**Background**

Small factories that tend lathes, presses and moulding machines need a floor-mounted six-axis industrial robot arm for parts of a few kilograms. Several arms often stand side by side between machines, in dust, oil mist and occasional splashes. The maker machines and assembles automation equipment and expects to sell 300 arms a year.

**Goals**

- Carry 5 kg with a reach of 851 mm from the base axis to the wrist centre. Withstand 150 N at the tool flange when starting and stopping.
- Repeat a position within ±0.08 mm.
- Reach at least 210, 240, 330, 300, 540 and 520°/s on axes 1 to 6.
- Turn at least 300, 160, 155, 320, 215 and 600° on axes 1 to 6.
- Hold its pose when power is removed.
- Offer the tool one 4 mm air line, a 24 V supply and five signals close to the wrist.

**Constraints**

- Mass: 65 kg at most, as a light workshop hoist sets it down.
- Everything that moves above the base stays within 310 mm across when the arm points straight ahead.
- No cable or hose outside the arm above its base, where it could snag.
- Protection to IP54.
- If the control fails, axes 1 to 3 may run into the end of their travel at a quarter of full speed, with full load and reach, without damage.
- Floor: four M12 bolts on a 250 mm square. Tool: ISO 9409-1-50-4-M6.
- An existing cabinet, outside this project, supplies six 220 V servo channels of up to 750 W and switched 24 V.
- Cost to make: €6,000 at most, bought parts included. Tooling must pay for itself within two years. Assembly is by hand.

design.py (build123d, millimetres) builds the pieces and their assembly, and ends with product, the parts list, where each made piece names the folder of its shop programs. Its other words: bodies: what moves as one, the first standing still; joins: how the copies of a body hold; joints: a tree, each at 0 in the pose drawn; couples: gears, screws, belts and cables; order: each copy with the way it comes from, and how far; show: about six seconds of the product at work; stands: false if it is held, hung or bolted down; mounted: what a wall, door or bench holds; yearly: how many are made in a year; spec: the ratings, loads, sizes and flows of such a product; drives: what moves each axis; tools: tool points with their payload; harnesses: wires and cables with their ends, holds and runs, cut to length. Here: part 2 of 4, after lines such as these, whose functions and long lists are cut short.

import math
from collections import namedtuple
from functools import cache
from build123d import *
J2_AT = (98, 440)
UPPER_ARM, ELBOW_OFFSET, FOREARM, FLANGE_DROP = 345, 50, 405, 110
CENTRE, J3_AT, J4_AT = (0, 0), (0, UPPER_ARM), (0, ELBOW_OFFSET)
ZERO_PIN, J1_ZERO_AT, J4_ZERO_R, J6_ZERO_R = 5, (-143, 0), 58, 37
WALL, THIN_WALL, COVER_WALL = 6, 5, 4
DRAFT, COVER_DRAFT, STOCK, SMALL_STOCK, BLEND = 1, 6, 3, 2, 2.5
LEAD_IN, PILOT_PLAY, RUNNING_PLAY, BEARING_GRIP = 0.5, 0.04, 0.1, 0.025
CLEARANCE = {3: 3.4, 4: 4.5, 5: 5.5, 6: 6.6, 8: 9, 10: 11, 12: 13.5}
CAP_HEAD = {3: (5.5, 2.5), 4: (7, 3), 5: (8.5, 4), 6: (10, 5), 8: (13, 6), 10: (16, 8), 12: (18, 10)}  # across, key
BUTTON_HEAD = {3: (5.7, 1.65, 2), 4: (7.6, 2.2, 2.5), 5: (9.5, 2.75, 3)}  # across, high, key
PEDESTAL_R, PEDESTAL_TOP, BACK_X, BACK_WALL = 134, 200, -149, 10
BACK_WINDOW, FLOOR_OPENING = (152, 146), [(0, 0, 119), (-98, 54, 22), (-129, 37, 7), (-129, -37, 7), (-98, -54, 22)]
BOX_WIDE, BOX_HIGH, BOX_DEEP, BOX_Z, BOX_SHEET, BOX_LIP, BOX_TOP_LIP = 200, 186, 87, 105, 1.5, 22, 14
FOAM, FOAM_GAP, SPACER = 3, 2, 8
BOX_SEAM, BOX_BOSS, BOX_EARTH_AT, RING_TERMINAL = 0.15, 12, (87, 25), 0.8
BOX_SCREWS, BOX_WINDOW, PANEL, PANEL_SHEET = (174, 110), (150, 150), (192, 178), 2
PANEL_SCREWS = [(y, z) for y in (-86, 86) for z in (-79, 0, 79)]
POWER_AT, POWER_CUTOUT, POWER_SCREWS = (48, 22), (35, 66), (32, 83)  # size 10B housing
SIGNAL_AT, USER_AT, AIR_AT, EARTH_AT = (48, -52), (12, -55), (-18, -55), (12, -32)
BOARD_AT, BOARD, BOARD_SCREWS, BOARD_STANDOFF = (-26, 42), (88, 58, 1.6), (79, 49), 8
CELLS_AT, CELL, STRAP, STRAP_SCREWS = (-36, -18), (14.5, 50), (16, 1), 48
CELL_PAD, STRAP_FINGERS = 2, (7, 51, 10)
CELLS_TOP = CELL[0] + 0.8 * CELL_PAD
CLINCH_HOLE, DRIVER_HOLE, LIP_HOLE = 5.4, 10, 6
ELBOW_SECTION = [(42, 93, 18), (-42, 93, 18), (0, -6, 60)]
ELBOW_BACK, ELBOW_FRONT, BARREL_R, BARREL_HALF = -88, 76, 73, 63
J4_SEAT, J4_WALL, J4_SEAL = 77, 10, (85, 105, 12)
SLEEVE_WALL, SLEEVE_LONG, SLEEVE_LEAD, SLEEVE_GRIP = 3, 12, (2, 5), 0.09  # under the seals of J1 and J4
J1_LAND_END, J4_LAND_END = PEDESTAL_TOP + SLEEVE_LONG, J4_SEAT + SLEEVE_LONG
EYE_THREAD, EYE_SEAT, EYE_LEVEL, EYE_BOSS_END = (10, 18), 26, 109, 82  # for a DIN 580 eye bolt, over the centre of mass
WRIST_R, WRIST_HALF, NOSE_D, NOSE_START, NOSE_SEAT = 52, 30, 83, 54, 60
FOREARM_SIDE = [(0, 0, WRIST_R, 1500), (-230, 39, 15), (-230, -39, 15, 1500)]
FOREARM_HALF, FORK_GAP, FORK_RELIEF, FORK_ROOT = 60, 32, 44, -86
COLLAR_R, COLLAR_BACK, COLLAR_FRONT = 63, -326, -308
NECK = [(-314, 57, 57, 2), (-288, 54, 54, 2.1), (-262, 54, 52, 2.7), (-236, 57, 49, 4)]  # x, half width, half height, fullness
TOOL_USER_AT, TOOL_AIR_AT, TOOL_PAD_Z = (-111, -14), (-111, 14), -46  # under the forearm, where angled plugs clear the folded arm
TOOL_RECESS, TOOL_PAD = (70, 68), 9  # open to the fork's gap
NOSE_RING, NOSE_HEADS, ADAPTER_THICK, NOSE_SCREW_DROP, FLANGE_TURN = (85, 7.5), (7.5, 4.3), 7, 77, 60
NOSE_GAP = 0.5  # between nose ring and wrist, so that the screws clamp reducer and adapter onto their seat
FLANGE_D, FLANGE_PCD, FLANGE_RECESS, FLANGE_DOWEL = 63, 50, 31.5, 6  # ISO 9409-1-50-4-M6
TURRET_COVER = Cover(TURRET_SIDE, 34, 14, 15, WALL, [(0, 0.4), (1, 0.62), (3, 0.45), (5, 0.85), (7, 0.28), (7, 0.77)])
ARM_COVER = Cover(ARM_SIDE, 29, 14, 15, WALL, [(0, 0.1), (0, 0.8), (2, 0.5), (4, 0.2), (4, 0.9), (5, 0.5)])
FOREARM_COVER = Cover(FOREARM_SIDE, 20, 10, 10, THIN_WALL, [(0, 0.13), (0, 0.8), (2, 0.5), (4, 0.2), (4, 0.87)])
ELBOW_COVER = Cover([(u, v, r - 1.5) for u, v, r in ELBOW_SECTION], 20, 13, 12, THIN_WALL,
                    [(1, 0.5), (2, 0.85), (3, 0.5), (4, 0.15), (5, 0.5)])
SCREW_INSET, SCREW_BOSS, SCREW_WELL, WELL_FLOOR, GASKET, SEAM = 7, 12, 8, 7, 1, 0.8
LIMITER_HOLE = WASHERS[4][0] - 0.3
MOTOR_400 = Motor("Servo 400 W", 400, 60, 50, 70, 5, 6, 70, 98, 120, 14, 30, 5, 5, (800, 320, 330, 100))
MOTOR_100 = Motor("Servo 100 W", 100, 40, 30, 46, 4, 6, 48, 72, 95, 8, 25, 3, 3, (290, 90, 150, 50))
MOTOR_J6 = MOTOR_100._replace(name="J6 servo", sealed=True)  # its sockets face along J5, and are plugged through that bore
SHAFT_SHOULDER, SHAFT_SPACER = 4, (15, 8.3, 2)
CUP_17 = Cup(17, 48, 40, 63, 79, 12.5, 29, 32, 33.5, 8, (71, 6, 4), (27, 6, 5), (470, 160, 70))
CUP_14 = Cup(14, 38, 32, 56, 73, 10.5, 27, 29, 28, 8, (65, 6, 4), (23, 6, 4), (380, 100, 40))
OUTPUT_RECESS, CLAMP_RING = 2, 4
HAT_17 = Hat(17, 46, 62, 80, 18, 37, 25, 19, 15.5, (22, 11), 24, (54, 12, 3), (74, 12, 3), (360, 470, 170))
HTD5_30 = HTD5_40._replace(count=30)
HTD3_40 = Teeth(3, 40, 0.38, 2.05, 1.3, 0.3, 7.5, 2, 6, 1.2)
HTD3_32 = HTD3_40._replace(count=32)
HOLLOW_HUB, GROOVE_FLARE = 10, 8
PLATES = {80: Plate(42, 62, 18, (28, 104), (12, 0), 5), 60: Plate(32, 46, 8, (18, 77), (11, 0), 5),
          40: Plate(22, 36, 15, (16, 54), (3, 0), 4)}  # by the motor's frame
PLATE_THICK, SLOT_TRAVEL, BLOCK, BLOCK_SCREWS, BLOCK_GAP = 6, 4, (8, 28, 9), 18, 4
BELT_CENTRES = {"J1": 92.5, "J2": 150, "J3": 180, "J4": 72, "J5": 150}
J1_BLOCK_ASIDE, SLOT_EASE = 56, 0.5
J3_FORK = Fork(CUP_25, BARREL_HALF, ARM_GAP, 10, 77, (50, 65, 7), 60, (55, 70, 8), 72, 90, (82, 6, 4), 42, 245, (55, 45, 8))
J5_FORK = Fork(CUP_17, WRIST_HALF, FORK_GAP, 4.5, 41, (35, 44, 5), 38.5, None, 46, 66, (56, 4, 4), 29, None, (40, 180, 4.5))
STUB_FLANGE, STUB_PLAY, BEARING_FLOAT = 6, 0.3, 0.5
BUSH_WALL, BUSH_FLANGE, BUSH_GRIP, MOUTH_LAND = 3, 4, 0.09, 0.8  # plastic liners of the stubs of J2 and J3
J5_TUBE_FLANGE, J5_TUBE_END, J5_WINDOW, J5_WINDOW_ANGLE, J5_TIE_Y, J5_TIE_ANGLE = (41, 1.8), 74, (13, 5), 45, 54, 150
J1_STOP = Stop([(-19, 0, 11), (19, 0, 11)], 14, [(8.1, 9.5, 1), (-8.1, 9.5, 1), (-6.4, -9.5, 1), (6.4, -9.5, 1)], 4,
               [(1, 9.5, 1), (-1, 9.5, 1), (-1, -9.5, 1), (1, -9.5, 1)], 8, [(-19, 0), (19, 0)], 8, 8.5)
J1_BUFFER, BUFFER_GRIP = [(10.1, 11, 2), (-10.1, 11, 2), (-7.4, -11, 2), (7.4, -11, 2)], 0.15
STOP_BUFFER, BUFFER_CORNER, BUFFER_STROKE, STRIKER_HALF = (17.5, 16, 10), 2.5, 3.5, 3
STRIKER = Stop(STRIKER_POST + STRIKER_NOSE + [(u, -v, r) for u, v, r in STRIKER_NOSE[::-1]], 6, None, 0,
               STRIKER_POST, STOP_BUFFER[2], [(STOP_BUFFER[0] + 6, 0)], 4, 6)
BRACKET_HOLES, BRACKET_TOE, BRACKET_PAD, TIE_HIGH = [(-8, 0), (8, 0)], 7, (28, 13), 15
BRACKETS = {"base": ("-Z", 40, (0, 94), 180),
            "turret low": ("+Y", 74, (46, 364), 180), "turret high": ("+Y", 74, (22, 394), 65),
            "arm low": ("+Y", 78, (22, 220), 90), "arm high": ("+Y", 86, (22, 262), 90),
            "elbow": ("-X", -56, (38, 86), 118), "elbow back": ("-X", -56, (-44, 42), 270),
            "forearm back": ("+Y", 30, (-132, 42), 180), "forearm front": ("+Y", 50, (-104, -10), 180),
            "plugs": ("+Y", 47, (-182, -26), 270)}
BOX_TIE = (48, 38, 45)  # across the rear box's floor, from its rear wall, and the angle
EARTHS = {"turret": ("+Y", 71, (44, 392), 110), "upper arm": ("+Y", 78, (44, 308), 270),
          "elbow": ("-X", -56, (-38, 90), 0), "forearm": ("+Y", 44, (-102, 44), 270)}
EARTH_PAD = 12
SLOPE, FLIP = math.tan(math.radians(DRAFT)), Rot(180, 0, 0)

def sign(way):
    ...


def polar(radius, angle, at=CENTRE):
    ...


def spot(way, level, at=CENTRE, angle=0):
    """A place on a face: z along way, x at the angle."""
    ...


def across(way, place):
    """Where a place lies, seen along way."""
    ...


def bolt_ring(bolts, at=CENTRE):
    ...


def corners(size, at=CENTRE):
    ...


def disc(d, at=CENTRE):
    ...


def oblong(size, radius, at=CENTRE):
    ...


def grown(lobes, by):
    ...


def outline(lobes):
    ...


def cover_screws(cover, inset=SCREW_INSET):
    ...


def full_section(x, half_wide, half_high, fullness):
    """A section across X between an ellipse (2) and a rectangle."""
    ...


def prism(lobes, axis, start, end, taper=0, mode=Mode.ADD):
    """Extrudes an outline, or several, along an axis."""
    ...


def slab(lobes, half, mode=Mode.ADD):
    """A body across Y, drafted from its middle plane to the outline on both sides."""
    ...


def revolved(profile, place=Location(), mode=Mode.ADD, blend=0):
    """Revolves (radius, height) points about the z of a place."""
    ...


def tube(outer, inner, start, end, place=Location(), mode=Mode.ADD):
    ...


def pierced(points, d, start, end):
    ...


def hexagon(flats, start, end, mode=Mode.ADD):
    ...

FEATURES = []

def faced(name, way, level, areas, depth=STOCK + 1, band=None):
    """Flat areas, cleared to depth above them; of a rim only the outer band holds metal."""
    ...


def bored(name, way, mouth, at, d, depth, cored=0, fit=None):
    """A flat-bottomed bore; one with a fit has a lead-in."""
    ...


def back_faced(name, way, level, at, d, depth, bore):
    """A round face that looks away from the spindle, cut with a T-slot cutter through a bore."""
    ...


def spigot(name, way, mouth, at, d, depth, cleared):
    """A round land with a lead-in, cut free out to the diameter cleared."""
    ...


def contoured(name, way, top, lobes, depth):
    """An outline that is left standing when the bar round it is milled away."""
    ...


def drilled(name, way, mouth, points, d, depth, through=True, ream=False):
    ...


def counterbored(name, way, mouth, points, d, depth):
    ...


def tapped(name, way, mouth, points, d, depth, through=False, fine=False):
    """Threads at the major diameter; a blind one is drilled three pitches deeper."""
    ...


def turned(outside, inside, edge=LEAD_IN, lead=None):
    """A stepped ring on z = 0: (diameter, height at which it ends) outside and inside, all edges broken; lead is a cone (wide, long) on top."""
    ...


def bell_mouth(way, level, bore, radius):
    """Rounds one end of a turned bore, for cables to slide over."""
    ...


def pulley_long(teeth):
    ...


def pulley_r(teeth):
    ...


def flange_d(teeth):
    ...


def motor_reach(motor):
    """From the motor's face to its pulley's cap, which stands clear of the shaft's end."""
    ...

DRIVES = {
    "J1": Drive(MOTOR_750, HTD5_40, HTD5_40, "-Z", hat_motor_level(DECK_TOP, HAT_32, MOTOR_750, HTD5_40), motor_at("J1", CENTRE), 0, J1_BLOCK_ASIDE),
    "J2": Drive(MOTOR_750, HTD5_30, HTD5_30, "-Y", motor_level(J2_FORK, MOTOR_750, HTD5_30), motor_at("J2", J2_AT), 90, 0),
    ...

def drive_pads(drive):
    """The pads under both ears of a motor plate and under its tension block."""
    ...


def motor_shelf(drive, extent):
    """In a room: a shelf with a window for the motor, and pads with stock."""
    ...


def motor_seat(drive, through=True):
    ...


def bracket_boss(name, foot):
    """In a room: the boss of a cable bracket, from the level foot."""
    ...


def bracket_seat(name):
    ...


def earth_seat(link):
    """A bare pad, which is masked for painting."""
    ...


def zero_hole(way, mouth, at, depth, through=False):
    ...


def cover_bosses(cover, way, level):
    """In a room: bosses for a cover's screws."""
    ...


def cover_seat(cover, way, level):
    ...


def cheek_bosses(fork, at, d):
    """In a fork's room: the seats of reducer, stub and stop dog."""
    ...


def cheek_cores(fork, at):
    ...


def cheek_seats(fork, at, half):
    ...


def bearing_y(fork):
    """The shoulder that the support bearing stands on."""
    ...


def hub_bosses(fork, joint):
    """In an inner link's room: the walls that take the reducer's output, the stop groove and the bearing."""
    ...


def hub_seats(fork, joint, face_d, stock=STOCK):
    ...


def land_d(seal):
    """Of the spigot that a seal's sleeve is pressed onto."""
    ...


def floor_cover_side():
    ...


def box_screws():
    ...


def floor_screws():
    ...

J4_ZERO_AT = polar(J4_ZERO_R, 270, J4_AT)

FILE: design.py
@cache
def elbow_skin():
    with BuildPart() as skin:
        prism(ELBOW_SECTION, "X", 0, ELBOW_FRONT, DRAFT)
        fillet(skin.edges().group_by(Axis.X)[-1], 5)
        prism(ELBOW_SECTION, "X", 0, ELBOW_BACK - STOCK, DRAFT)
        prism(disc(2 * BARREL_R), "Y", -BARREL_HALF - STOCK, BARREL_HALF + STOCK)
        prism(disc(land_d(J4_SEAL) + 2 * STOCK, J4_AT), "X", ELBOW_FRONT, J4_LAND_END + STOCK, 2)
    return skin.part


@cache
def elbow_casting():
    (_, level, (lug_y, lug_z), _), earth, end = BRACKETS["elbow"], EARTHS["elbow"][2], BARREL_HALF - 10
    with BuildPart() as room:
        prism(grown(ELBOW_SECTION, -THIN_WALL), "X", 0, ELBOW_FRONT - 7, DRAFT)
        fillet(room.edges().group_by(Axis.X)[-1], 3)
        prism(grown(ELBOW_SECTION, -THIN_WALL), "X", 0, ELBOW_BACK - STOCK - 1, DRAFT)
        revolved([(0, -end), (BARREL_R - WALL, -end), (BARREL_R - WALL, end), (0, end)], spot("+Y", 0, angle=90), blend=BLEND)
        hub_bosses(J3_FORK, "J3")
        prism(disc(HAT_17.body, J4_AT), "X", J4_SEAT - J4_WALL - SMALL_STOCK, J4_SEAT, mode=Mode.SUBTRACT)
        prism(drive_pads(DRIVES["J4"]), "X", DRIVES["J4"].level - SMALL_STOCK, J4_SEAT, mode=Mode.SUBTRACT)
        prism(disc(flange_d(HTD3_32) + 6, DRIVES["J4"].at), "X", DRIVES["J4"].level - STOCK, ELBOW_FRONT - 7)  # room for the pulley
        prism(disc(24, (lug_y + 9, lug_z + 10)), "X", level + 2, level + 8, mode=Mode.SUBTRACT)
        prism(oblong((16, 22), 3, polar(6, 180, BRACKETS["elbow back"][2])), "X", level + 2, level + 8, mode=Mode.SUBTRACT)
        for name in ("elbow", "elbow back"):
            bracket_boss(name, level + 13)
        prism([(*p, EARTH_PAD / 2) for p in (earth, polar(16, 135, earth))], "X", level + 2, level + 13, mode=Mode.SUBTRACT)
        prism(disc(EARTH_PAD - 1, earth), "X", level - SMALL_STOCK, level + 3, mode=Mode.SUBTRACT)
        prism(disc(14, J4_ZERO_AT), "X", ELBOW_FRONT - 10, ELBOW_FRONT, mode=Mode.SUBTRACT)
        prism(disc(2.2 * EYE_THREAD[0]), "Z", EYE_LEVEL, EYE_BOSS_END, mode=Mode.SUBTRACT)
        cover_bosses(ELBOW_COVER, "-X", ELBOW_BACK)
    with BuildPart() as casting:
        add(elbow_skin())
        add(room.part, mode=Mode.SUBTRACT)
        prism(disc(J3_FORK.shoulder - 2 * STOCK), "Y", 0, BARREL_HALF + 6, mode=Mode.SUBTRACT)
        prism(disc(HAT_17.pilot - 2 * STOCK, J4_AT), "X", J4_SEAT - 15, J4_SEAT + 15, mode=Mode.SUBTRACT)
        prism(disc(HAT_17.body + 4, J4_AT), "X", J4_SEAT + SMALL_STOCK, J4_LAND_END + 5, mode=Mode.SUBTRACT)
    return casting.part


def make_elbow():
    with BuildPart() as elbow:
        add(elbow_casting())
        cover_seat(ELBOW_COVER, "-X", ELBOW_BACK)
        motor_seat(DRIVES["J4"], through=False)
        for name in ("elbow", "elbow back"):
            bracket_seat(name)
        earth_seat("elbow")
        faced("end of the spigot", "+X", J4_LAND_END, [disc(land_d(J4_SEAL) + 12, J4_AT)], band=18)
        spigot("seat of the seal sleeve", "+X", J4_LAND_END, J4_AT, land_d(J4_SEAL), SLEEVE_LONG, J4_SEAL[0] + 12)
        zero_hole("+X", ELBOW_FRONT, J4_ZERO_AT, 5)
        bored("reducer seat", "+X", J4_LAND_END, J4_AT, HAT_17.body + 8, J4_LAND_END - J4_SEAT, HAT_17.pilot - 2 * STOCK)
        bored("reducer pilot", "+X", J4_SEAT, J4_AT, HAT_17.pilot, J4_WALL + 0.5, HAT_17.pilot - 2 * STOCK, fit="H7")
        back_faced("seat of the reducer screws", "+X", J4_SEAT - J4_WALL, J4_AT, HAT_17.body + 1, STOCK, HAT_17.pilot)
        drilled("reducer screws", "+X", J4_SEAT, bolt_ring(HAT_17.fixed_bolts, J4_AT), CLEARANCE[3], J4_WALL)
        hub_seats(J3_FORK, "J3", 2 * BARREL_R + 4)
        faced("seat of the eye bolt", "+Z", EYE_LEVEL, [disc(EYE_SEAT)], SMALL_STOCK)
        tapped("eye bolt", "+Z", EYE_LEVEL, [CENTRE], *EYE_THREAD)
    return elbow.part


# ================================================================ forearm (origin: wrist centre)
J4_OUTPUT_X = J4_SEAT + HAT_17.long - FOREARM


def socket_recess(grow=0):
    return grown(oblong(TOOL_RECESS, 8, (FORK_ROOT - 8, 0)), grow)


def fork_gap(grow=0):
    """The gap for the wrist, wider behind the hubs so that its nose can swing back."""
    with BuildPart() as gap:
        prism(oblong((-FORK_ROOT + grow - 12, 2 * (FORK_RELIEF + grow)), 8 + grow, ((FORK_ROOT - grow - 12) / 2, 0)), "Z", -70, 70)
        prism(oblong((30, 2 * (FORK_RELIEF + grow)), 1, (-17 + grow, 0)), "Z", -70, 70)
        prism(disc(2 * (WRIST_R - 1 - grow)), "Y", -70, 70, mode=Mode.SUBTRACT)
        prism(oblong((140, 2 * (FORK_GAP + grow)), 1), "Z", -70, 70)
    return gap.part


@cache
def forearm_skin():
    with BuildPart() as skin:
        revolved([(0, COLLAR_BACK - STOCK), (COLLAR_R, COLLAR_BACK - STOCK), (COLLAR_R, COLLAR_FRONT - 3), (COLLAR_R - 12, COLLAR_FRONT + 5),
                  (0, COLLAR_FRONT + 5)], spot("+X", 0, angle=270))
        fillet(skin.edges().filter_by(GeomType.CIRCLE).sort_by(Axis.X)[1], 6)
        loft([full_section(*row) for row in NECK])
        slab(FOREARM_SIDE, FOREARM_HALF + STOCK)
    return skin.part


@cache
def forearm_casting():
    (_, back_y, (back_x, back_z), _), (_, front_y, (front_x, front_z), _) = BRACKETS["forearm back"], BRACKETS["forearm front"]
    (_, earth_y, earth, _), (_, plugs_y, (plugs_x, plugs_z), _) = EARTHS["forearm"], BRACKETS["plugs"]
    with BuildPart() as room:
        loft([full_section(x + 9, wide - WALL, high - WALL, fullness) for x, wide, high, fullness in NECK[1:]])
        slab(grown(FOREARM_SIDE, -THIN_WALL), FOREARM_HALF + STOCK + 1)
        add(fork_gap(THIN_WALL), mode=Mode.SUBTRACT)
        prism(socket_recess(THIN_WALL), "Z", TOOL_PAD_Z + TOOL_PAD, -70, mode=Mode.SUBTRACT)
        cheek_bosses(J5_FORK, CENTRE, 2 * WRIST_R - 4)
        motor_shelf(DRIVES["J5"], oblong((72, 130), 5, (DRIVES["J5"].at[0] + 4, 0)))
        prism(oblong((22, 26), 3, (back_x, back_z + 11)), "Y", back_y - 10, back_y - 2, mode=Mode.SUBTRACT)
        bracket_boss("forearm back", back_y - 13)
        prism(oblong((24, 10), 3, (front_x + 8, front_z)), "Y", front_y - 20, front_y - 4, mode=Mode.SUBTRACT)
        bracket_boss("forearm front", front_y - 13)
        prism(oblong((10, 24), 3, (plugs_x, plugs_z - 20)), "Y", plugs_y - 12, plugs_y - 2, mode=Mode.SUBTRACT)
        bracket_boss("plugs", plugs_y - 13)
        prism([(*p, EARTH_PAD / 2) for p in (earth, polar(10, 90, earth))], "Y", earth_y - 13, earth_y - 2, mode=Mode.SUBTRACT)
        prism(disc(EARTH_PAD - 1, earth), "Y", earth_y - 3, earth_y + SMALL_STOCK, mode=Mode.SUBTRACT)
        for way in ("-Y", "+Y"):
            cover_bosses(FOREARM_COVER, way, sign(way) * FOREARM_HALF)
    with BuildPart() as casting:
        add(forearm_skin())
        add(fork_gap(), mode=Mode.SUBTRACT)
        prism(socket_recess(), "Z", TOOL_PAD_Z - SMALL_STOCK, -70, mode=Mode.SUBTRACT)
        add(room.part, mode=Mode.SUBTRACT)
        seal, pilot = J4_SEAL[1] / 2 - STOCK, HAT_17.flange / 2 - STOCK
        revolved([(0, COLLAR_BACK - 5), (seal, COLLAR_BACK - 5), (seal, J4_OUTPUT_X - 12), (seal - 4, J4_OUTPUT_X - 6), (pilot, J4_OUTPUT_X - 6),
                  (pilot, J4_OUTPUT_X - STOCK), (0, J4_OUTPUT_X - STOCK)], spot("+X", 0, angle=270), Mode.SUBTRACT)
        cheek_cores(J5_FORK, CENTRE)
    return casting.part


def make_forearm():
    with BuildPart() as forearm:
        add(forearm_casting())
        for way in ("-Y", "+Y"):
            cover_seat(FOREARM_COVER, way, sign(way) * FOREARM_HALF)
        cheek_seats(J5_FORK, CENTRE, FOREARM_HALF)
        motor_seat(DRIVES["J5"])
        for name in ("forearm back", "forearm front", "plugs"):
            bracket_seat(name)
        earth_seat("forearm")
        faced("socket pad", "-Z", TOOL_PAD_Z, [oblong((30, 58), 10.5, (TOOL_USER_AT[0], 0))], SMALL_STOCK + 1)
        tapped("user socket", "-Z", TOOL_PAD_Z, [TOOL_USER_AT], 16, TOOL_PAD + 1, through=True, fine=True)
        tapped("air fitting", "-Z", TOOL_PAD_Z, [TOOL_AIR_AT], 12, TOOL_PAD + 1, through=True, fine=True)
        faced("collar", "-X", COLLAR_BACK, [disc(2 * COLLAR_R + 4)], band=20)
        bored("seal seat", "-X", COLLAR_BACK, CENTRE, J4_SEAL[1], J4_SEAL[2], J4_SEAL[1] - 2 * STOCK, fit="H7")
        bored("output pilot", "-X", J4_OUTPUT_X - 6, CENTRE, HAT_17.flange, 6, fit="H7")
        bored("seat of the cable tube", "-X", J4_OUTPUT_X, CENTRE, HAT_17.bore + 8, 3)
        counterbored("way for its mouth", "-X", J4_OUTPUT_X + 3, [CENTRE], *HAT_17.mouth)
        tapped("output screws", "-X", J4_OUTPUT_X, bolt_ring(HAT_17.output_bolts), 3, 8)
        zero_hole("-X", COLLAR_BACK, polar(J4_ZERO_R, 270), 28, through=True)
    return forearm.part


# ================================================================ wrist (origin: wrist centre, nose along -z)
J6_OUTPUT = NOSE_SEAT + ADAPTER_THICK + CUP_14.back
NOSE_END = J6_OUTPUT - CUP_14.front - NOSE_GAP
J5_TUBE_SEAT = bearing_y(J5_FORK) - BEARING_FLOAT - J5_TUBE_FLANGE[1]


@cache
def wrist_skin():
    with BuildPart() as skin:
        prism(disc(NOSE_D), "Z", -20, -NOSE_SEAT)
        prism(oblong((100, 2 * WRIST_HALF - 1), 1), "Z", 0, -NOSE_SEAT, mode=Mode.INTERSECT)
        revolved([(0, -NOSE_START + 3), (WRIST_HALF - 2, -NOSE_START + 1), (NOSE_D / 2, -NOSE_START - 4),
                  (NOSE_D / 2, -NOSE_END - SMALL_STOCK), (0, -NOSE_END - SMALL_STOCK)])
        slab(disc(2 * WRIST_R), WRIST_HALF + SMALL_STOCK)
    return skin.part


@cache
def wrist_casting():
    way = MOTOR_100.frame + 5
    with BuildPart() as casting:
        add(wrist_skin())
        prism([(0, 0, WRIST_R - THIN_WALL), (-22, -39, 8), (22, -39, 8)], "Y", 1 - way / 2, way / 2 - 1, mode=Mode.SUBTRACT)
        prism(oblong((way, way - 2), 6), "Z", -30, -NOSE_END, mode=Mode.SUBTRACT)
        prism(oblong((22, 6), 2, (0, way / 2 - 2)), "Z", 0, -NOSE_END, mode=Mode.SUBTRACT)  # the rims of the motor's sockets slide in along this
        prism(disc(CUP_14.flange - 2 * SMALL_STOCK), "Z", -NOSE_SEAT - SMALL_STOCK, -NOSE_END - 5, mode=Mode.SUBTRACT)
        prism(disc(J5_FORK.shoulder - 2 * SMALL_STOCK), "Y", 0, WRIST_HALF + 5, mode=Mode.SUBTRACT)
    return casting.part


def nose_screws():
    """Four screws reach the wrist; the two beside its flat faces end in the adapter."""
    ring = bolt_ring(CUP_14.flange_bolts)
    return [p for p in ring if abs(p[0]) > 1], [p for p in ring if abs(p[0]) < 1]


def nose_set_screws():
    return [Rot(0, 0, 60 * k + 30) * spot("+X", NOSE_D / 2, (0, -NOSE_SCREW_DROP)) for k in range(6)]


def make_wrist():
    with BuildPart() as wrist:
        add(wrist_casting())
        hub_seats(J5_FORK, "J5", 2 * WRIST_R + 2, SMALL_STOCK)
        bored("seat of the cable tube", "+Y", bearing_y(J5_FORK), CENTRE, J5_TUBE_FLANGE[0], bearing_y(J5_FORK) - J5_TUBE_SEAT, J5_FORK.shoulder)
        faced("nose", "-Z", -NOSE_END, [disc(NOSE_D + 6)], SMALL_STOCK + 1, band=14)
        bored("reducer pilot", "-Z", -NOSE_END, CENTRE, CUP_14.flange, NOSE_END - NOSE_SEAT, MOTOR_100.frame, fit="H7")
        tapped("reducer screws", "-Z", -NOSE_SEAT, nose_screws()[0], 4, 10)
        for place in nose_set_screws():
            tube(3, 0, -6, 1, place, Mode.SUBTRACT)
    return wrist.part


# ================================================================ covers and gaskets (rim on z = 0)
def cover_body(cover, hand, inset=0):
    """A cover's outside, or with an inset the room under it. A left-hand cover rises toward -z."""
    bevel = math.atan(cover.bevel_wide / cover.bevel_high)
    knee = cover.high - cover.bevel_high - inset * math.tan(bevel / 2)
    with BuildPart() as body:
        prism(grown(cover.side, -inset), "Z", -hand * (SMALL_STOCK + inset / 4), hand * knee, COVER_DRAFT)
        top = body.faces().sort_by(Axis.Z)[-1 if hand > 0 else 0]
        extrude(top, cover.high - inset - knee, taper=math.degrees(bevel))
        fillet([e for e in body.edges() if e.bounding_box().size.Z < 0.01 and e.center().Z * hand > 0], 5 - inset / 2)
    return body.part


def cover_casting(cover, hand=1):
    bosses = [[(*p, SCREW_WELL / 2 + COVER_WALL) for p in ends] for ends in zip(cover_screws(cover), cover_screws(cover, -1))]
    with BuildPart() as room:
        add(cover_body(cover, hand, COVER_WALL))
        prism(bosses, "Z", hand * cover.high, -hand * 4, 2, Mode.SUBTRACT)
    with BuildPart() as casting:
        add(cover_body(cover, hand))
        add(room.part, mode=Mode.SUBTRACT)
    return casting.part


def make_cover(cover, hand=1):
    outer, inner = ("+Z", "-Z")[::hand]
    with BuildPart() as lid:
        add(cover_casting(cover, hand))
        faced("rim", inner, 0, [grown(cover.side, 2)], SMALL_STOCK + 1, band=19)
        counterbored("screw heads", outer, hand * cover.high, cover_screws(cover), SCREW_WELL, cover.high - WELL_FLOOR)
        drilled("screws", inner, 0, cover_screws(cover), CLEARANCE[4], WELL_FLOOR)
    return lid.part


def make_turret_belt_cover():
    return make_cover(TURRET_COVER)


def make_turret_cable_cover():
    return make_cover(TURRET_COVER, -1)


def make_arm_cover():
    return make_cover(ARM_COVER)


def make_elbow_cover():
    return make_cover(ELBOW_COVER)


def make_forearm_cover():
    return make_cover(FOREARM_COVER)


def make_gasket(cover):
    """A washer in each hole takes the screw's load and limits the squeeze to a fifth."""
    with BuildPart() as gasket:
        prism(grown(cover.side, -0.3), "Z", 0, GASKET)
        prism(grown(cover.side, -cover.rim), "Z", 0, GASKET, mode=Mode.SUBTRACT)
        prism([disc(SCREW_BOSS + 0.5, p) for p in cover_screws(cover)], "Z", 0, GASKET)
        pierced(cover_screws(cover), LIMITER_HOLE, 0, GASKET)
    return gasket.part


# ================================================================ sheet metal
def box_tie_place():
    """On the floor of the rear box."""
    return spot("+Y", BOX_SHEET - BOX_HIGH / 2, BOX_TIE[:2], BOX_TIE[2])


def box_tie_studs():
    return [across("+Y", box_tie_place() * Pos(*p)) for p in BRACKET_HOLES]


def make_rear_box():
    """A tray of folded sheet, rear wall on z = 0, with a lip on each side wall that is screwed to the pedestal.

    Its four corners are welded shut; the beads aren't drawn.
    """
    t, wide, high = BOX_SHEET, BOX_WIDE / 2, BOX_HIGH / 2
    with BuildPart() as box:
        with BuildSketch(Plane.XZ):
            with Locations((0, BOX_DEEP / 2)):
                RectangleRounded(BOX_WIDE, BOX_DEEP, 2 * t)
                RectangleRounded(BOX_WIDE - 2 * t, BOX_DEEP - 2 * t, t, mode=Mode.SUBTRACT)
            with Locations((0, BOX_DEEP)):
                Rectangle(BOX_WIDE - 2 * BOX_LIP, 4 * t, mode=Mode.SUBTRACT)
        extrude(amount=high - t - BOX_SEAM, both=True)
        with GridLocations(0, BOX_HIGH, 1, 2):  # corner reliefs
            Box(BOX_WIDE, 4 * t, 4 * t, mode=Mode.SUBTRACT)
        with BuildSketch(Plane.YZ):
            with Locations((0, BOX_DEEP)):
                RectangleRounded(BOX_HIGH, 2 * BOX_DEEP, 2 * t)
                RectangleRounded(BOX_HIGH - 2 * t, 2 * (BOX_DEEP - t), t, mode=Mode.SUBTRACT)
                Rectangle(BOX_HIGH, BOX_DEEP, align=(Align.CENTER, Align.MIN), mode=Mode.SUBTRACT)
        extrude(amount=wide - 2 * t, both=True)
        with Locations((0, 0, 2 * t)), GridLocations(0, BOX_HIGH - t, 1, 2):
            Box(BOX_WIDE, t, BOX_DEEP - 2 * t, align=(Align.CENTER, Align.CENTER, Align.MIN))
        prism(oblong(BOX_WINDOW, 4), "Z", 0, t, mode=Mode.SUBTRACT)
        pierced(PANEL_SCREWS, CLINCH_HOLE, 0, t)
        pierced(box_screws(), DRIVER_HOLE, 0, t)
        pierced(box_screws(), LIP_HOLE, BOX_DEEP - t, BOX_DEEP)
        drilled("studs of the cable bracket", "-Y", -high, box_tie_studs(), 4, t)
    return box.part


def make_box_lip():
    """Welded in flush between the side lips, above and below, so that the gasket has a face all round."""
    with BuildPart() as lip:
        with BuildSketch():
            Rectangle(BOX_WIDE - 2 * (BOX_LIP + BOX_SEAM), BOX_TOP_LIP - BOX_SHEET)
        extrude(amount=BOX_SHEET)
    return lip.part


def make_box_gasket():
    """Closed-cell foam for the raw cast face; the bosses under the screws limit its squeeze to a third."""
    with BuildPart() as gasket:
        with BuildSketch():
            RectangleRounded(BOX_WIDE, BOX_HIGH, 1)
            RectangleRounded(BOX_WIDE - 2 * BOX_LIP, BOX_HIGH - 2 * BOX_TOP_LIP, 4, mode=Mode.SUBTRACT)
        extrude(amount=FOAM)
        pierced(box_screws(), BOX_BOSS, 0, FOAM)
    return gasket.part


def strap_studs():
    return [(CELLS_AT[0], CELLS_AT[1] + side * STRAP_SCREWS / 2) for side in (-1, 1)]


def make_panel():
    with BuildPart() as panel:
        prism(oblong(PANEL, 5), "Z", 0, PANEL_SHEET)
        prism(oblong(POWER_CUTOUT, 2, POWER_AT), "Z", 0, PANEL_SHEET, mode=Mode.SUBTRACT)
        pierced(PANEL_SCREWS, CLEARANCE[4], 0, PANEL_SHEET)
        for at, thread in ((SIGNAL_AT, 20), (USER_AT, 16), (AIR_AT, 12)):
            pierced([at], thread + 0.3, 0, PANEL_SHEET)
        drilled("board standoffs", "+Z", PANEL_SHEET, corners(BOARD_SCREWS, BOARD_AT), 4.2, PANEL_SHEET)
        drilled("clinch nuts", "+Z", PANEL_SHEET, corners(POWER_SCREWS, POWER_AT), CLINCH_HOLE, PANEL_SHEET)
        drilled("strap studs", "+Z", PANEL_SHEET, strap_studs(), 3, PANEL_SHEET)
        drilled("earth stud", "+Z", PANEL_SHEET, [EARTH_AT], 4, PANEL_SHEET)
    return panel.part


def make_panel_gasket():
    """Closed-cell foam, with a spacer round each screw."""
    with BuildPart() as gasket:
        with BuildSketch():
            RectangleRounded(*PANEL, 5)
            RectangleRounded(*BOX_WINDOW, 4, mode=Mode.SUBTRACT)
        extrude(amount=FOAM)
        pierced(PANEL_SCREWS, SPACER - 0.5, 0, FOAM)
    return gasket.part


def make_bottom_cover():
    with BuildPart() as cover:
        prism(floor_cover_side(), "Z", 0, PANEL_SHEET)
        pierced(floor_screws(), CLEARANCE[4], 0, PANEL_SHEET)
    return cover.part


def make_bottom_gasket():
    with BuildPart() as gasket:
        prism(floor_cover_side(), "Z", 0, GASKET)
        prism(grown(FLOOR_OPENING, -1), "Z", 0, GASKET, mode=Mode.SUBTRACT)
        pierced(floor_screws(), LIMITER_HOLE, 0, GASKET)
    return gasket.part


def make_angle(angle):
    """A bracket for ties or plugs; its screws lie on x, its upright on -y."""
    t, (start, end), foot = angle.sheet, angle.ends, angle.back + BRACKET_TOE
    reach = foot + angle.high
    with BuildPart() as bracket:
        with BuildSketch(Plane.YZ.offset(start)):
            with Locations((reach - angle.back, reach)):
                RectangleRounded(2 * reach, 2 * reach, 2 * t)
                RectangleRounded(2 * (reach - t), 2 * (reach - t), t, mode=Mode.SUBTRACT)
            with Locations((-angle.back, 0)):
                Rectangle(foot, angle.high, align=Align.MIN, mode=Mode.INTERSECT)
        extrude(amount=end - start)
        fillet(bracket.edges().filter_by(Axis.Y).group_by(Axis.Z)[-1] + bracket.edges().filter_by(Axis.Z).group_by(Axis.Y)[-1], 3)
        pierced(BRACKET_HOLES, CLEARANCE[4], 0, t)
        for size, at in angle.windows:
            prism(oblong(size, 0.5, at), "Y", -angle.back, t - angle.back, mode=Mode.SUBTRACT)
        for size, at in angle.foot_windows:
            prism(oblong(size, 0.5, at), "Z", 0, t, mode=Mode.SUBTRACT)
    return bracket.part

def make_battery_strap():
    """A hat that presses both cells into their rubber pad, with a finger over each end."""
    (wide, t), d, top, end = STRAP, CELL[0], CELLS_TOP, STRAP_SCREWS / 2 + 5
    finger, span, drop = STRAP_FINGERS
    with BuildPart() as strap:
        with BuildSketch(Plane.YZ) as section:
            Polygon((0, top), (d, top), (d, 0), (end, 0), (end, t), (d + t, t), (d + t, top + t), (0, top + t), align=None)
            for radius, bends in ((t, [(d, top), (d + t, t)]), (2 * t, [(d, 0), (d + t, top + t)])):
                fillet([section.vertices().sort_by_distance(bend)[0] for bend in bends], radius)
            mirror(about=Plane.YZ)
        extrude(amount=wide / 2, both=True)
        with BuildSketch(Plane.XZ):
            with Locations((0, top - drop)):
                RectangleRounded(span + 2 * t, 2 * (drop + t), 2 * t)
                RectangleRounded(span, 2 * drop, t, mode=Mode.SUBTRACT)
                Rectangle(2 * span, 2 * drop, align=(Align.CENTER, Align.MAX), mode=Mode.SUBTRACT)
        extrude(amount=finger / 2, both=True)
        pierced([(0, side * STRAP_SCREWS / 2) for side in (-1, 1)], CLEARANCE[3], 0, t)
    return strap.part


def make_cell_pad():
    with BuildPart() as pad:
        with BuildSketch():
            RectangleRounded(CELL[1] - 10, 2 * CELL[0] - 3, 2)
        extrude(amount=CELL_PAD)
    return pad.part


def make_encoder_board():
    with BuildPart() as board:
        with BuildSketch():
            Rectangle(*BOARD[:2])
        extrude(amount=BOARD[2])
        pierced(corners(BOARD_SCREWS), 3.2, 0, BOARD[2])
    return board.part


# ================================================================ belt drives
def make_motor_plate(motor):
    """x points to the tension block.

    Where a jack screw stands aside, on +y, the edge runs straight past its tip, and the far slots are wider, so that only the near ones guide.
    """
    size, waist = PLATES[motor.frame], motor.frame / 2
    aside = any(drive.aside for drive in DRIVES.values() if drive.motor is motor)
    long, wide, r, nose, heel = size.half_long, size.half_wide, 4, motor.frame / 5, motor.frame / 10
    half = [(long - nose, wide - nose, nose), (r - size.ear, wide - r, r), (heel - long, waist - heel, heel)]
    corner = (long - r, wide - r, r) if aside else half[0]
    slots = [[(u + side * SLOT_TRAVEL / 2, v, (CLEARANCE[size.screw] + SLOT_EASE * (aside and v < 0)) / 2) for side in (-1, 1)]
             for u, v in corners(size.slots, size.slots_at)]
    with BuildPart() as plate:
        prism([corner, *half[1:]] + [(u, -v, r) for u, v, r in half[::-1]], "Z", 0, PLATE_THICK)
        prism(slots, "Z", 0, PLATE_THICK, mode=Mode.SUBTRACT)
        bored("motor pilot", "+Z", PLATE_THICK, CENTRE, motor.pilot, PLATE_THICK + 0.5, motor.pilot - 2, fit="H7")
        tapped("motor screws", "+Z", PLATE_THICK, bolt_ring((motor.pcd, 4)), motor.screw, PLATE_THICK, through=True)
    return plate.part


def make_tension_block():
    with BuildPart() as block:
        Box(*BLOCK, align=(Align.CENTER, Align.CENTER, Align.MIN))
        drilled("screws", "+Z", BLOCK[2], [(0, side * BLOCK_SCREWS / 2) for side in (-1, 1)], CLEARANCE[4], BLOCK[2])
        tapped("jack screw", "+X", BLOCK[0] / 2, [(0, BLOCK[2] / 2)], 4, BLOCK[0], through=True)
    return block.part


def tooth_lobes(teeth):
    """The HTD form: a round root, short flared flanks, and a radius at each tip."""
    rim, flare = pulley_r(teeth), math.radians(GROOVE_FLARE)
    root, tip = rim - teeth.deep + teeth.groove / 2, rim - teeth.tip
    aside = math.degrees(flare + math.asin((teeth.groove / 2 + teeth.tip - root * math.sin(flare)) / tip))
    return [lobe for angle in (360 * k / teeth.count for k in range(teeth.count))
            for lobe in ((*polar(tip, angle - aside), teeth.tip), (*polar(root, angle), -teeth.groove / 2), (*polar(tip, angle + aside), teeth.tip, rim))]


def belt_grooves(teeth, top):
    FEATURES.append(dict(locals(), kind="teeth", way="+Z", name="belt grooves"))
    core = 2 * (pulley_r(teeth) - teeth.deep) - 1
    tube(flange_d(teeth), core, top - teeth.wide, top, mode=Mode.SUBTRACT)
    extrude(Pos(0, 0, top) * (outline(tooth_lobes(teeth)) - outline(disc(core - 1))), teeth.wide, dir=(0, 0, -1))


def make_keyed_pulley(teeth, motor, hub=0):
    """For the shaft and DIN 6885 key of that motor; the hub stands on the shaft's shoulder."""
    top = hub + pulley_long(teeth)
    with BuildPart() as pulley:
        turned([(motor.shaft + 12, hub)] * bool(hub) + [(flange_d(teeth), hub + teeth.flange), (2 * pulley_r(teeth), top)], [(motor.shaft, top)], 0.4)
        belt_grooves(teeth, top)
        Box(keyway_reach(motor), motor.key, top, align=(Align.MIN, Align.CENTER, Align.MIN), mode=Mode.SUBTRACT)
    return pulley.part


def keyway_reach(motor):
    return motor.shaft / 2 + {3: 1.4, 5: 2.3, 6: 2.8}[motor.key]


def make_motor_pulley(joint):
    motor, teeth = DRIVES[joint].motor, DRIVES[joint].pinion
    return make_keyed_pulley(teeth, motor, motor_reach(motor) - SHAFT_SHOULDER - pulley_long(teeth))


def hub_set_screws(hat):
    return [Rot(0, 0, angle) * spot("+X", hat.shaft / 2 + 6, (0, HOLLOW_HUB / 2)) for angle in (0, 90)]


def make_hollow_pulley(hat, teeth):
    top = HOLLOW_HUB + pulley_long(teeth)
    with BuildPart() as pulley:
        turned([(hat.shaft + 12, HOLLOW_HUB), (flange_d(teeth), HOLLOW_HUB + teeth.flange), (2 * pulley_r(teeth), top)], [(hat.shaft, top)], 0.4)
        belt_grooves(teeth, top)
        for place in hub_set_screws(hat):
            tube(4, 0, -7, 1, place, Mode.SUBTRACT)
    return pulley.part


def make_pulley_cap(teeth, screw):
    with BuildPart() as cap:
        with BuildSketch():
            Circle(flange_d(teeth) / 2)
            Circle(CLEARANCE[screw] / 2, mode=Mode.SUBTRACT)
        extrude(amount=teeth.flange)
    return cap.part


def make_shaft_spacer():
    """Slides over the J6 motor's key."""
    outside, bore, thick = SHAFT_SPACER
    with BuildPart() as spacer:
        with BuildSketch() as flat:
            Circle(outside / 2)
            Circle(bore / 2, mode=Mode.SUBTRACT)
            RectangleRounded(2 * keyway_reach(MOTOR_J6), MOTOR_J6.key + 0.6, 0.4, mode=Mode.SUBTRACT)
            fillet([v for v in flat.vertices() if abs(math.hypot(v.X, v.Y) - bore / 2) < 0.01], 0.4)
        extrude(amount=thick)
    return spacer.part


def make_shaft_washer():
    return make_ring(SHAFT_SPACER[0], CLEARANCE[MOTOR_J6.end_screw], SHAFT_SPACER[2])


# ================================================================ stops and clamp rings
def make_stop(stop):
    """Foot on z = 0, tooth on top."""
    shoulder = stop.thick + stop.neck_high
    with BuildPart() as block:
        contoured("foot", "-Z", 0, stop.foot, stop.thick)
        if stop.neck:
            contoured("neck", "+Z", shoulder, stop.neck, stop.neck_high)
        contoured("tooth", "+Z", shoulder + stop.high, stop.tooth, stop.high)
        seat = shoulder + stop.high if stop is STRIKER else stop.thick  # a striker's screw passes through its post
        drilled("screws", "-Z", 0, stop.screws, CLEARANCE[stop.thread], seat)
        if stop.sunk:
            counterbored("screw heads", "+Z", seat, stop.screws, CAP_HEAD[stop.thread][0] + 1, stop.sunk)
    return block.part


def make_j1_buffer():
    """A collar stretched over the post of the pedestal's stop block; the block's neck ends its stroke at 2.5 mm."""
    with BuildPart() as buffer:
        prism(J1_BUFFER, "Z", 0, J1_STOP.high)
        prism(grown(J1_STOP.tooth, -BUFFER_GRIP), "Z", 0, J1_STOP.high, mode=Mode.SUBTRACT)
    return buffer.part


def make_stop_buffer():
    """Lies on a striker's nose and against its post, and stands out by its stroke."""
    with BuildPart() as buffer:
        with BuildSketch():
            RectangleRounded(*STOP_BUFFER[:2], BUFFER_CORNER)
        extrude(amount=STOP_BUFFER[2])
    return buffer.part


def make_clamp_ring(fork):
    """Spreads the preload of the output screws over the casting."""
    circle, _, thread = fork.cup.output_bolts
    with BuildPart() as ring:
        with BuildSketch():
            Circle((fork.shoulder - 1.2) / 2)
            Circle(circle / 2 - 1.2 * thread, mode=Mode.SUBTRACT)
        extrude(amount=CLAMP_RING)
        drilled("screws", "+Z", CLAMP_RING, bolt_ring(fork.cup.output_bolts), CLEARANCE[thread], CLAMP_RING)
    return ring.part


# ================================================================ turned pieces
def make_seal_sleeve(seal):
    """The ground, hard-chromed track of a lip seal; the lip goes on over the cone."""
    with BuildPart() as sleeve:
        turned([(seal[0], SLEEVE_LONG)], [(land_d(seal) - SLEEVE_GRIP, SLEEVE_LONG)], 0.3, SLEEVE_LEAD)
    return sleeve.part


def make_stub(fork):
    """Flange on z = 0; then a loose pilot, the seal's land and the journal (g6).

    The reducer alone locates the link: the bearing centres the stub before its screws are tightened, and floats on it.
    """
    top, (journal, _, wide) = fork.cheek + STUB_FLANGE, fork.bearing
    end, land = top - bearing_y(fork), fork.seal[0] if fork.seal else journal + 2.5
    with BuildPart() as stub:
        turned([(fork.flange, STUB_FLANGE), (fork.pilot - STUB_PLAY, top - fork.gap), (land, end - wide - BEARING_FLOAT), (journal - PILOT_PLAY / 2, end)],
               [(fork.bore, end)])
        drilled("screws", "-Z", 0, bolt_ring(fork.bolts), CLEARANCE[fork.bolts[2]], STUB_FLANGE)
    return stub.part


def make_stub_bush(fork):
    """Lines the stub, and stands out of both its ends."""
    long, bore = BUSH_FLANGE + fork.cheek + STUB_FLANGE - bearing_y(fork) + BUSH_WALL, fork.bore - 2 * BUSH_WALL
    with BuildPart() as bush:
        turned([(fork.bore + 2 * BUSH_FLANGE, BUSH_FLANGE), (fork.bore + BUSH_GRIP, long)], [(bore, long)])
        bell_mouth("-Z", 0, bore, 2 * BUSH_WALL)
        bell_mouth("+Z", long, bore, BUSH_WALL - MOUTH_LAND)
    return bush.part


def make_cable_tube(hat):
    """Keeps the harness off the fast hollow shaft and off the casting; its flange is trapped at the reducer's output."""
    hole, reach = hat.mouth
    long, collar = reach + 3 + hat.long + hat.tail + 3, hole - 2 * RUNNING_PLAY
    with BuildPart() as sleeve:
        turned([(collar, reach), (hat.bore + 8 - RUNNING_PLAY, reach + 3), (hat.bore - 1.5, long)], [(hat.cable_way, long)])
        bell_mouth("-Z", 0, hat.cable_way, (collar - hat.cable_way) / 2 - MOUTH_LAND)
    return sleeve.part


J5_TUBE = J5_FORK.bore - 1.5, J5_FORK.bore - 5


def tie_holes():
    return [Rot(0, 0, J5_TIE_ANGLE) * spot("+X", J5_TUBE[0] / 2, (0, J5_TIE_Y - J5_TUBE_SEAT + side * 3.5)) for side in (-1, 1)]


def make_j5_cable_tube():
    """Turns with the wrist inside the stub, its flange trapped behind the bearing. The J6 leads leave by its window and wind on its end."""
    (flange, thick), (wide, floor), long = J5_TUBE_FLANGE, J5_WINDOW, J5_TUBE_END - J5_TUBE_SEAT
    with BuildPart() as sleeve:
        turned([(flange + 0.07, thick), (J5_TUBE[0], long)], [(J5_TUBE[1], long)], 0.3)
        faced("window", "+X", floor, [[(side * J5_TUBE[0] / 2, J5_TIE_Y - J5_TUBE_SEAT, wide / 2) for side in (-1, 1)]], J5_TUBE[0] / 2 + 0.5 - floor)
        for place in tie_holes():
            tube(3.5, 0, -4, 1, place, Mode.SUBTRACT)
    return sleeve.part


def make_j6_adapter():
    """The motor lies on z = 0, the reducer on top, with an O-ring round its pilot."""
    long_screws, short_screws = nose_screws()
    with BuildPart() as adapter:
        turned([(CUP_14.flange - PILOT_PLAY, ADAPTER_THICK)],
               [(MOTOR_100.pilot, ADAPTER_THICK - 2.5), (CUP_14.pilot, ADAPTER_THICK - 0.8), (CUP_14.pilot + 2.6, ADAPTER_THICK)], 0.3)
        drilled("screws into the wrist", "+Z", ADAPTER_THICK, long_screws, CLEARANCE[4], ADAPTER_THICK)
        tapped("motor and reducer screws", "+Z", ADAPTER_THICK, bolt_ring((MOTOR_100.pcd, 4)) + short_screws, 4, ADAPTER_THICK, through=True)
    return adapter.part


def make_nose_ring():
    (outside, high), (head, deep), screws = NOSE_RING, NOSE_HEADS, bolt_ring(CUP_14.flange_bolts)
    with BuildPart() as ring:
        turned([(outside, high)], [(CUP_14.nose + 0.4, high - deep), (CUP_14.nose + 5, high)])
        counterbored("screw heads", "+Z", high, screws, head, deep)
        drilled("screws", "+Z", high - deep, screws, CLEARANCE[4], high - deep)
        zero_hole("+Z", high, polar(J6_ZERO_R, FLANGE_TURN), high, through=True)
    return ring.part


FLANGE_START = J6_OUTPUT - OUTPUT_RECESS


def make_tool_flange():
    """Its pilot begins at z = 0; the tool's face is on top."""
    top, seat = FLANGE_DROP - FLANGE_START, OUTPUT_RECESS
    with BuildPart() as flange:
        turned([(FLANGE_D, top)], [(CUP_14.output, seat), (14, top - 6), (FLANGE_RECESS, top)])
        counterbored("screw heads", "+Z", top - 6, bolt_ring(CUP_14.output_bolts), 7.5, 4.5)
        drilled("screws", "+Z", top - 10.5, bolt_ring(CUP_14.output_bolts), CLEARANCE[4], top - 10.5 - seat)
        tapped("tool screws", "+Z", top, bolt_ring((FLANGE_PCD, 4)), 6, 9)
        drilled("tool dowel", "+Z", top, [polar(FLANGE_PCD / 2, 0)], FLANGE_DOWEL, 8, through=False, ream=True)
        tapped("screw for a tool's cable clip", "+X", FLANGE_D / 2, [(0, seat + 2)], 3, 7)
    return flange.part


# ================================================================ bought: servos (flange face on z = 0, shaft up)
def motor_case(motor, start, end, bore):
    head = CAP_HEAD[motor.screw][0] / 2 + 0.7
    prism(oblong((motor.frame, motor.frame), 2), "Z", -start, -end)
    prism([oblong((20, 20), head, (u + math.copysign(10 - head, u), v + math.copysign(10 - head, v))) for u, v in bolt_ring((motor.pcd, 4))],
          "Z", -start, -end, mode=Mode.SUBTRACT)
    tube(bore, 0, -start, -end, mode=Mode.SUBTRACT)


def shaft_end(motor, start, end):
    """A keyed shaft with a tapped end."""
    tube(motor.shaft - 0.01, 0, start, end)
    add(Solid.make_box(keyway_reach(motor) - 0.2, motor.key - 0.02, end - start - 2, Plane((0, 0.01 - motor.key / 2, start + 1))))
    tube(motor.end_screw, 0, end - 2.4 * motor.end_screw, end, mode=Mode.SUBTRACT)


def motor_sockets(motor):
    """Power and encoder socket: name, mouth, and size. Both are drawn on the brake's housing."""
    z, x = -(motor.stator + motor.brake) / 2, motor.frame / 2 + 1
    power = ("Mini-Fit 2x3", (x, -8, z), (14.2, 10)) if motor.frame > 40 else ("Micro-Fit 2x3", (x, -4.5, z), (10.3, 7.3))
    return power, ("JST GH 6", (x, -power[1][1], z), (9.2, 4.6))


def make_stator(motor):
    with BuildPart() as stator:
        motor_case(motor, motor.flange, motor.stator, motor.frame / 2 + 1)
        prism(oblong((motor.frame, motor.frame), motor.frame / 10), "Z", 0, -motor.flange)
        tube(motor.pilot - PILOT_PLAY, 0, 0, 2.5)
        tube(motor.shaft + 4 + RUNNING_PLAY, 0, -motor.flange, 2.5, mode=Mode.SUBTRACT)
        pierced(bolt_ring((motor.pcd, 4)), CLEARANCE[motor.screw], -motor.flange, 0)
    return stator.part


def make_rotor(motor):
    with BuildPart() as rotor:
        tube(motor.shaft + 4, 0, 4 - motor.length, SHAFT_SHOULDER)
        tube(motor.frame / 2, 0, RUNNING_PLAY - motor.stator, -motor.flange - RUNNING_PLAY)
        shaft_end(motor, SHAFT_SHOULDER, motor.shaft_long)
    return rotor.part


def make_brake(motor):
    with BuildPart() as brake:
        motor_case(motor, motor.stator, motor.brake, motor.shaft + 4 + RUNNING_PLAY)
        for _, (x, y, z), (long, wide) in motor_sockets(motor):
            prism(oblong((wide + 2, long + 2), 1, (y, z)), "X", x - 1, x)
            prism(oblong((wide, long), 0.2, (y, z)), "X", x, x - wide, mode=Mode.SUBTRACT)
    return brake.part


def make_encoder(motor):
    with BuildPart() as encoder:
        tube(0.8 * motor.frame, 0, -motor.length, -motor.brake)
        chamfer(encoder.edges().sort_by(Axis.Z)[0], 2)
        tube(motor.shaft + 5, 0, 3 - motor.length, -motor.brake, mode=Mode.SUBTRACT)
    return encoder.part


# ================================================================ bought: strain-wave reducers, teeth and rollers
def thread_depth(bolts):
    return 1.5 * bolts[2] + 1


def cup_sizes(cup):
    """Top of the output hub, the flexspline's diameter, and the start of the wave generator."""
    return thread_depth(cup.output_bolts) + 2, 2.5 * cup.size, cup.back - 2 - cup.size / 2.5


def make_cup_housing(cup):
    """Circular spline, outer ring of the crossed-roller bearing, and input lid; size 14 is closed by its motor."""
    hub, spline, _ = cup_sizes(cup)
    with BuildPart() as housing:
        tube(cup.nose - PILOT_PLAY, 0, 3, cup.front)
        tube(cup.flange - PILOT_PLAY, 0, cup.front, cup.back)
        tube(cup.pilot - PILOT_PLAY, 0, cup.back, cup.lid)
        tube(cup.output + 0.06, 0, 0, hub, mode=Mode.SUBTRACT)
        tube(cup.output + 12 + RUNNING_PLAY, 0, 4.95, hub - 1.95, mode=Mode.SUBTRACT)
        tube(spline + RUNNING_PLAY, 0, hub - 0.5, cup.lid if cup is CUP_14 else cup.back - 1, mode=Mode.SUBTRACT)
        tube(cup.shaft + 6 + RUNNING_PLAY, 0, hub, cup.lid, mode=Mode.SUBTRACT)
        pierced(bolt_ring(cup.flange_bolts), CLEARANCE[cup.flange_bolts[2]], cup.front, cup.back)
    return housing.part


def make_cup_output(cup):
    """Output hub, inner ring of the crossed-roller bearing, and flexspline."""
    hub, spline, _ = cup_sizes(cup)
    with BuildPart() as output:
        tube(cup.output - PILOT_PLAY, 0, 0, hub)
        tube(cup.output + 12, 0, 5, hub - 2)
        tube(spline, 0, hub, cup.back - 2)
        tube(spline - 1.6, 0, hub + 1, cup.back, mode=Mode.SUBTRACT)
        pierced(bolt_ring(cup.output_bolts), cup.output_bolts[2], 0, thread_depth(cup.output_bolts))
    return output.part


def make_cup_input(cup):
    """Wave generator with its shaft; that of size 14 sits on the motor's shaft."""
    hub, spline, wave = cup_sizes(cup)
    motor = MOTOR_400 if cup.shaft == MOTOR_400.shaft else MOTOR_100
    with BuildPart() as generator:
        tube(spline - 1.6 - RUNNING_PLAY, 0, wave, cup.back - 2)
        tube(cup.shaft + 10, 0, hub + 1 + RUNNING_PLAY, cup.back - 1 - RUNNING_PLAY)
        tube(cup.shaft + 6, 0, wave, cup.shoulder)
        if cup is CUP_14:
            tube(cup.shaft, 0, hub, cup.shoulder, mode=Mode.SUBTRACT)
            Box(keyway_reach(motor), motor.key, cup.shoulder, align=(Align.MIN, Align.CENTER, Align.MIN), mode=Mode.SUBTRACT)
        else:
            shaft_end(motor, cup.shoulder, cup_shaft_end(cup))
    return generator.part


def cup_shaft_end(cup):
    return cup.shoulder + pulley_long(HTD3_40 if cup is CUP_17 else HTD5_30) - 0.5


def make_j6_output():
    with BuildPart() as output:
        add(make_cup_output(CUP_14))
        tube(SHAFT_SPACER[0] + 1.5, 0, 3, CUP_14.back, mode=Mode.SUBTRACT)
    return output.part


def make_hat_fixed(hat):
    """Circular spline, inner ring of the crossed-roller bearing, and input lid."""
    with BuildPart() as fixed:
        tube(hat.pilot - PILOT_PLAY, 0, -3, 0)
        tube(hat.body, 0, 0, hat.long - 6)
        tube(hat.body + 5, 0, hat.front + 3, hat.long - 6)
        tube(2.5 * hat.size + RUNNING_PLAY, 0, 3, hat.long, mode=Mode.SUBTRACT)
        tube(hat.shaft + 4 + RUNNING_PLAY, 0, -3, 3, mode=Mode.SUBTRACT)
        pierced(bolt_ring(hat.fixed_bolts), hat.fixed_bolts[2], 0, 2.4 * hat.fixed_bolts[2])
    return fixed.part


def make_hat_output(hat):
    """Outer ring of the crossed-roller bearing, end plate and hat-shaped flexspline."""
    with BuildPart() as output:
        tube(hat.flange - PILOT_PLAY, hat.bore, hat.front, hat.long)
        tube(hat.body + RUNNING_PLAY, 0, hat.front, hat.long - 4, mode=Mode.SUBTRACT)
        tube(hat.body + 5 + RUNNING_PLAY, 0, hat.front + 2.95, hat.long - 5.95, mode=Mode.SUBTRACT)
        tube(2.5 * hat.size, 2.5 * hat.size - 1.6, 4, hat.long - 4)
        pierced(bolt_ring(hat.output_bolts), CLEARANCE[hat.output_bolts[2]], hat.front, hat.long)
    return output.part


def hat_shoulder(hat, teeth):
    return HOLLOW_HUB + pulley_long(teeth) - hat.tail


def make_hat_input(hat, teeth):
    """Wave generator on its hollow shaft, with flats for the pulley's set screws."""
    with BuildPart() as generator:
        tube(hat.shaft - 0.02, hat.bore, -hat.tail, 0)
        tube(hat.shaft + 4, hat.bore, hat_shoulder(hat, teeth), hat.long - 4 - RUNNING_PLAY)
        tube(2.5 * hat.size - 1.6 - RUNNING_PLAY, hat.bore, 3 + RUNNING_PLAY, 4 + hat.size / 2.5)
        for place in hub_set_screws(hat):
            tube(9, 0, -6.4, 0, Pos(0, 0, hat_shoulder(hat, teeth)) * FLIP * place, Mode.SUBTRACT)
    return generator.part


# ================================================================ bought: belts, bearings, seals, sockets, fasteners
def belt_length(joint):
    pinion, teeth = DRIVES[joint].pinion, DRIVES[joint].teeth
    return round(2 * BELT_CENTRES[joint] + teeth.pitch * (pinion.count + teeth.count) / 2)


def make_belt(joint):
    """From the reducer's pulley along x; drawn without its teeth."""
    pinion, teeth = DRIVES[joint].pinion, DRIVES[joint].teeth
    inside = [(0, 0, pulley_r(teeth)), (BELT_CENTRES[joint], 0, pulley_r(pinion))]
    with BuildPart() as belt:
        prism(grown(inside, teeth.belt_back), "Z", -teeth.belt_wide / 2, teeth.belt_wide / 2)
        prism(inside, "Z", -teeth.belt_wide / 2, teeth.belt_wide / 2, mode=Mode.SUBTRACT)
    return belt.part


def make_bearing_ring(size, outer):
    """The inner ring carries the balls, drawn as one band."""
    bore, outside, wide = size
    split = bore + (outside - bore) / 3
    with BuildPart() as ring:
        if outer:
            tube(outside, split + RUNNING_PLAY, 0, wide)
            tube(outside - split + bore + RUNNING_PLAY, 0, 0.3 * wide - 0.03, 0.7 * wide + 0.03, mode=Mode.SUBTRACT)
            for z in (0, wide - 0.3):
                tube(outside - 0.8 * (split - bore), 0, z, z + 0.3, mode=Mode.SUBTRACT)
        else:
            tube(split, bore, 0, wide)
            tube(outside - split + bore, bore, 0.3 * wide, 0.7 * wide)
    return ring.part


def make_lip_seal(size):
    """As fitted, without the oversize of its rubber case and the undersize of its lip."""
    shaft, bore, wide = size[0] / 2, size[1] / 2, size[2]
    with BuildPart() as seal:
        revolved([(bore, 0), (bore, wide), (bore - 1.5, wide), (bore - 1.5, 1.5), (shaft + 2.2, 1.5), (shaft + 1.5, wide - 0.6),
                  (shaft, wide - 0.6), (shaft, wide - 1.6), (shaft + 0.8, 0)])
    return seal.part


def make_o_ring(bore, cord):
    with BuildPart() as ring:
        Torus((bore + cord) / 2, cord / 2)
    return ring.part


def make_power_socket():
    """Bulkhead housing with locking pins and a 42-pin insert; it stands toward -z."""
    with BuildPart() as socket:
        prism(oblong((43, 93), 4), "Z", 0, -4)
        prism(oblong((43, 73), 5), "Z", -4, -29)
        prism(oblong((37, 67), 3), "Z", -18, -29, mode=Mode.SUBTRACT)
        prism(oblong((33, 57), 2), "Z", -27, 10)
        pierced(power_pins(), 2, -27, -19)
        pierced(corners(POWER_SCREWS), CLEARANCE[4], -4, 0)
        for side in (-1, 1):
            prism([disc(6, (y, -17)) for y in (-20, 20)], "X", side * 21, side * 26)
    return socket.part


def power_pins():
    """A row of six for each motor, and a spare row."""
    return [(4.6 * (column - 2.5), 7 * (row - 3)) for row in range(7) for column in range(6)]


def make_round_socket(thread, flats, barrel, long, tail, mouth):
    """Hexagon on z = 0, mounting thread below it."""
    with BuildPart() as socket:
        hexagon(flats, 0, 4)
        tube(barrel, mouth, 4, long)
        tube(thread, 0, -tail, 0)
    return socket.part


def make_air_union():
    with BuildPart() as union:
        add(make_round_socket(12, 14, 10, 12, 14, 4))
        tube(4, 0, -14, 4, mode=Mode.SUBTRACT)
    return union.part


def make_cell():
    with BuildPart() as cell:
        Cylinder(CELL[0] / 2, CELL[1])
        fillet(cell.edges().filter_by(GeomType.CIRCLE), 1)
    return cell.part


def make_screw(kind, d, long):
    """Cap, button or set screw; the shank points to -z."""
    r, tip = d / 2, 0.12 * d
    with BuildPart() as screw:
        if kind == "Cap":
            (head, key), top = CAP_HEAD[d], d
            crown = [(r, 0), (head / 2, 0), (head / 2, 0.9 * d), (0.45 * head, d)]
        elif kind == "Button":
            head, top, key = BUTTON_HEAD[d]
            crown = [(r, 0), (head / 2, 0), (head / 2, 0.15 * top), (0.45 * head, 0.45 * top), (0.32 * head, top)]
        else:
            top, key, crown = 0, d / 2, [(r, 0)]
        revolved([(0, -long), (r - tip, -long), (r, tip - long), *crown, (0, top)])
        hexagon(key, top - 0.4 * d, top, Mode.SUBTRACT)
    return screw.part


def make_nut(d, flats, high):
    with BuildPart() as nut:
        hexagon(flats, 0, high)
        tube(d, 0, 0, high, mode=Mode.SUBTRACT)
    return nut.part


def make_lock_nut(d, flats, high):
    with BuildPart() as nut:
        add(make_nut(d, flats, 0.8 * d))
        tube(0.95 * flats, d, 0.8 * d, high)
    return nut.part


def make_ring(outer, inner, high):
    with BuildPart() as ring:
        tube(outer, inner, 0, high)
    return ring.part


def make_blanking_plug():
    with BuildPart() as plug:
        tube(ZERO_PIN + 3, 0, 0, 1)
        tube(ZERO_PIN + 0.08, ZERO_PIN - 2, -5, 0)
    return plug.part


def make_clinch_nut():
    with BuildPart() as nut:
        tube(7.9, 4, 0, 2)
        tube(5.4, 4, -0.9, 0)
    return nut.part


# ================================================================ where each copy lies, in the order of assembly
FLOOR = Rot(0, 0, -90)  # the arm reaches along -y of the room
ARM = FLOOR * Pos(J2_AT[0], 0, J2_AT[1])
ELBOW = ARM * Pos(0, 0, UPPER_ARM)
WRIST = ELBOW * Pos(FOREARM, 0, ELBOW_OFFSET)
LINKS = ["base", "turret", "upper arm", "elbow", "forearm", "wrist", "flange"]
FRAMES = dict(zip(LINKS, (FLOOR, FLOOR, ARM, ELBOW, WRIST, WRIST, WRIST)))
BOX = FLOOR * spot("+X", BACK_X - FOAM_GAP - BOX_DEEP, (0, BOX_Z))
OUTSIDE = BOX * Pos(0, 0, -FOAM_GAP - PANEL_SHEET)  # the panel's faces, z pointing into the box
INSIDE = OUTSIDE * Pos(0, 0, PANEL_SHEET)
PLACES, BODIES, SCREWS = {}, {"base": []}, {}
JOINS, JOINTS, COUPLES, ORDER, SERVOS, TIED, EARTHED = [], [], [], [], {}, {}, {}


def heading(place, local=(0, 0, 1)):
    return [round(v, 6) for v in (place * Pos(local)).position - place.position]


def up(height):
    return Pos(0, 0, height)


def put(piece, body, *places):
    """Notes copies of a piece on a body, and gives their names."""
    before = len(PLACES.setdefault(piece, []))
    PLACES[piece] += places
    names = [f"{piece}-{before + k + 1}" for k in range(len(places))]
    BODIES.setdefault(body, []).extend(names)
    return names


def step(copies, place, travel, local=(0, 0, 1)):
    return {"put": copies, "from": heading(place, local), "travel": travel}


def fitted(piece, body, places, travel, local=(0, 0, 1)):
    """A step that brings copies in along the z of their places."""
    places = places if isinstance(places, list) else [places]
    return step(put(piece, body, *places), places[0], travel, local)


def screwed(kind, d, long, body, face, points=(CENTRE,)):
    name = f"{kind} screw M{d}x{long}"
    SCREWS[name] = kind, d, long
    return fitted(name, body, [face * Pos(*p) for p in points], long + 1)
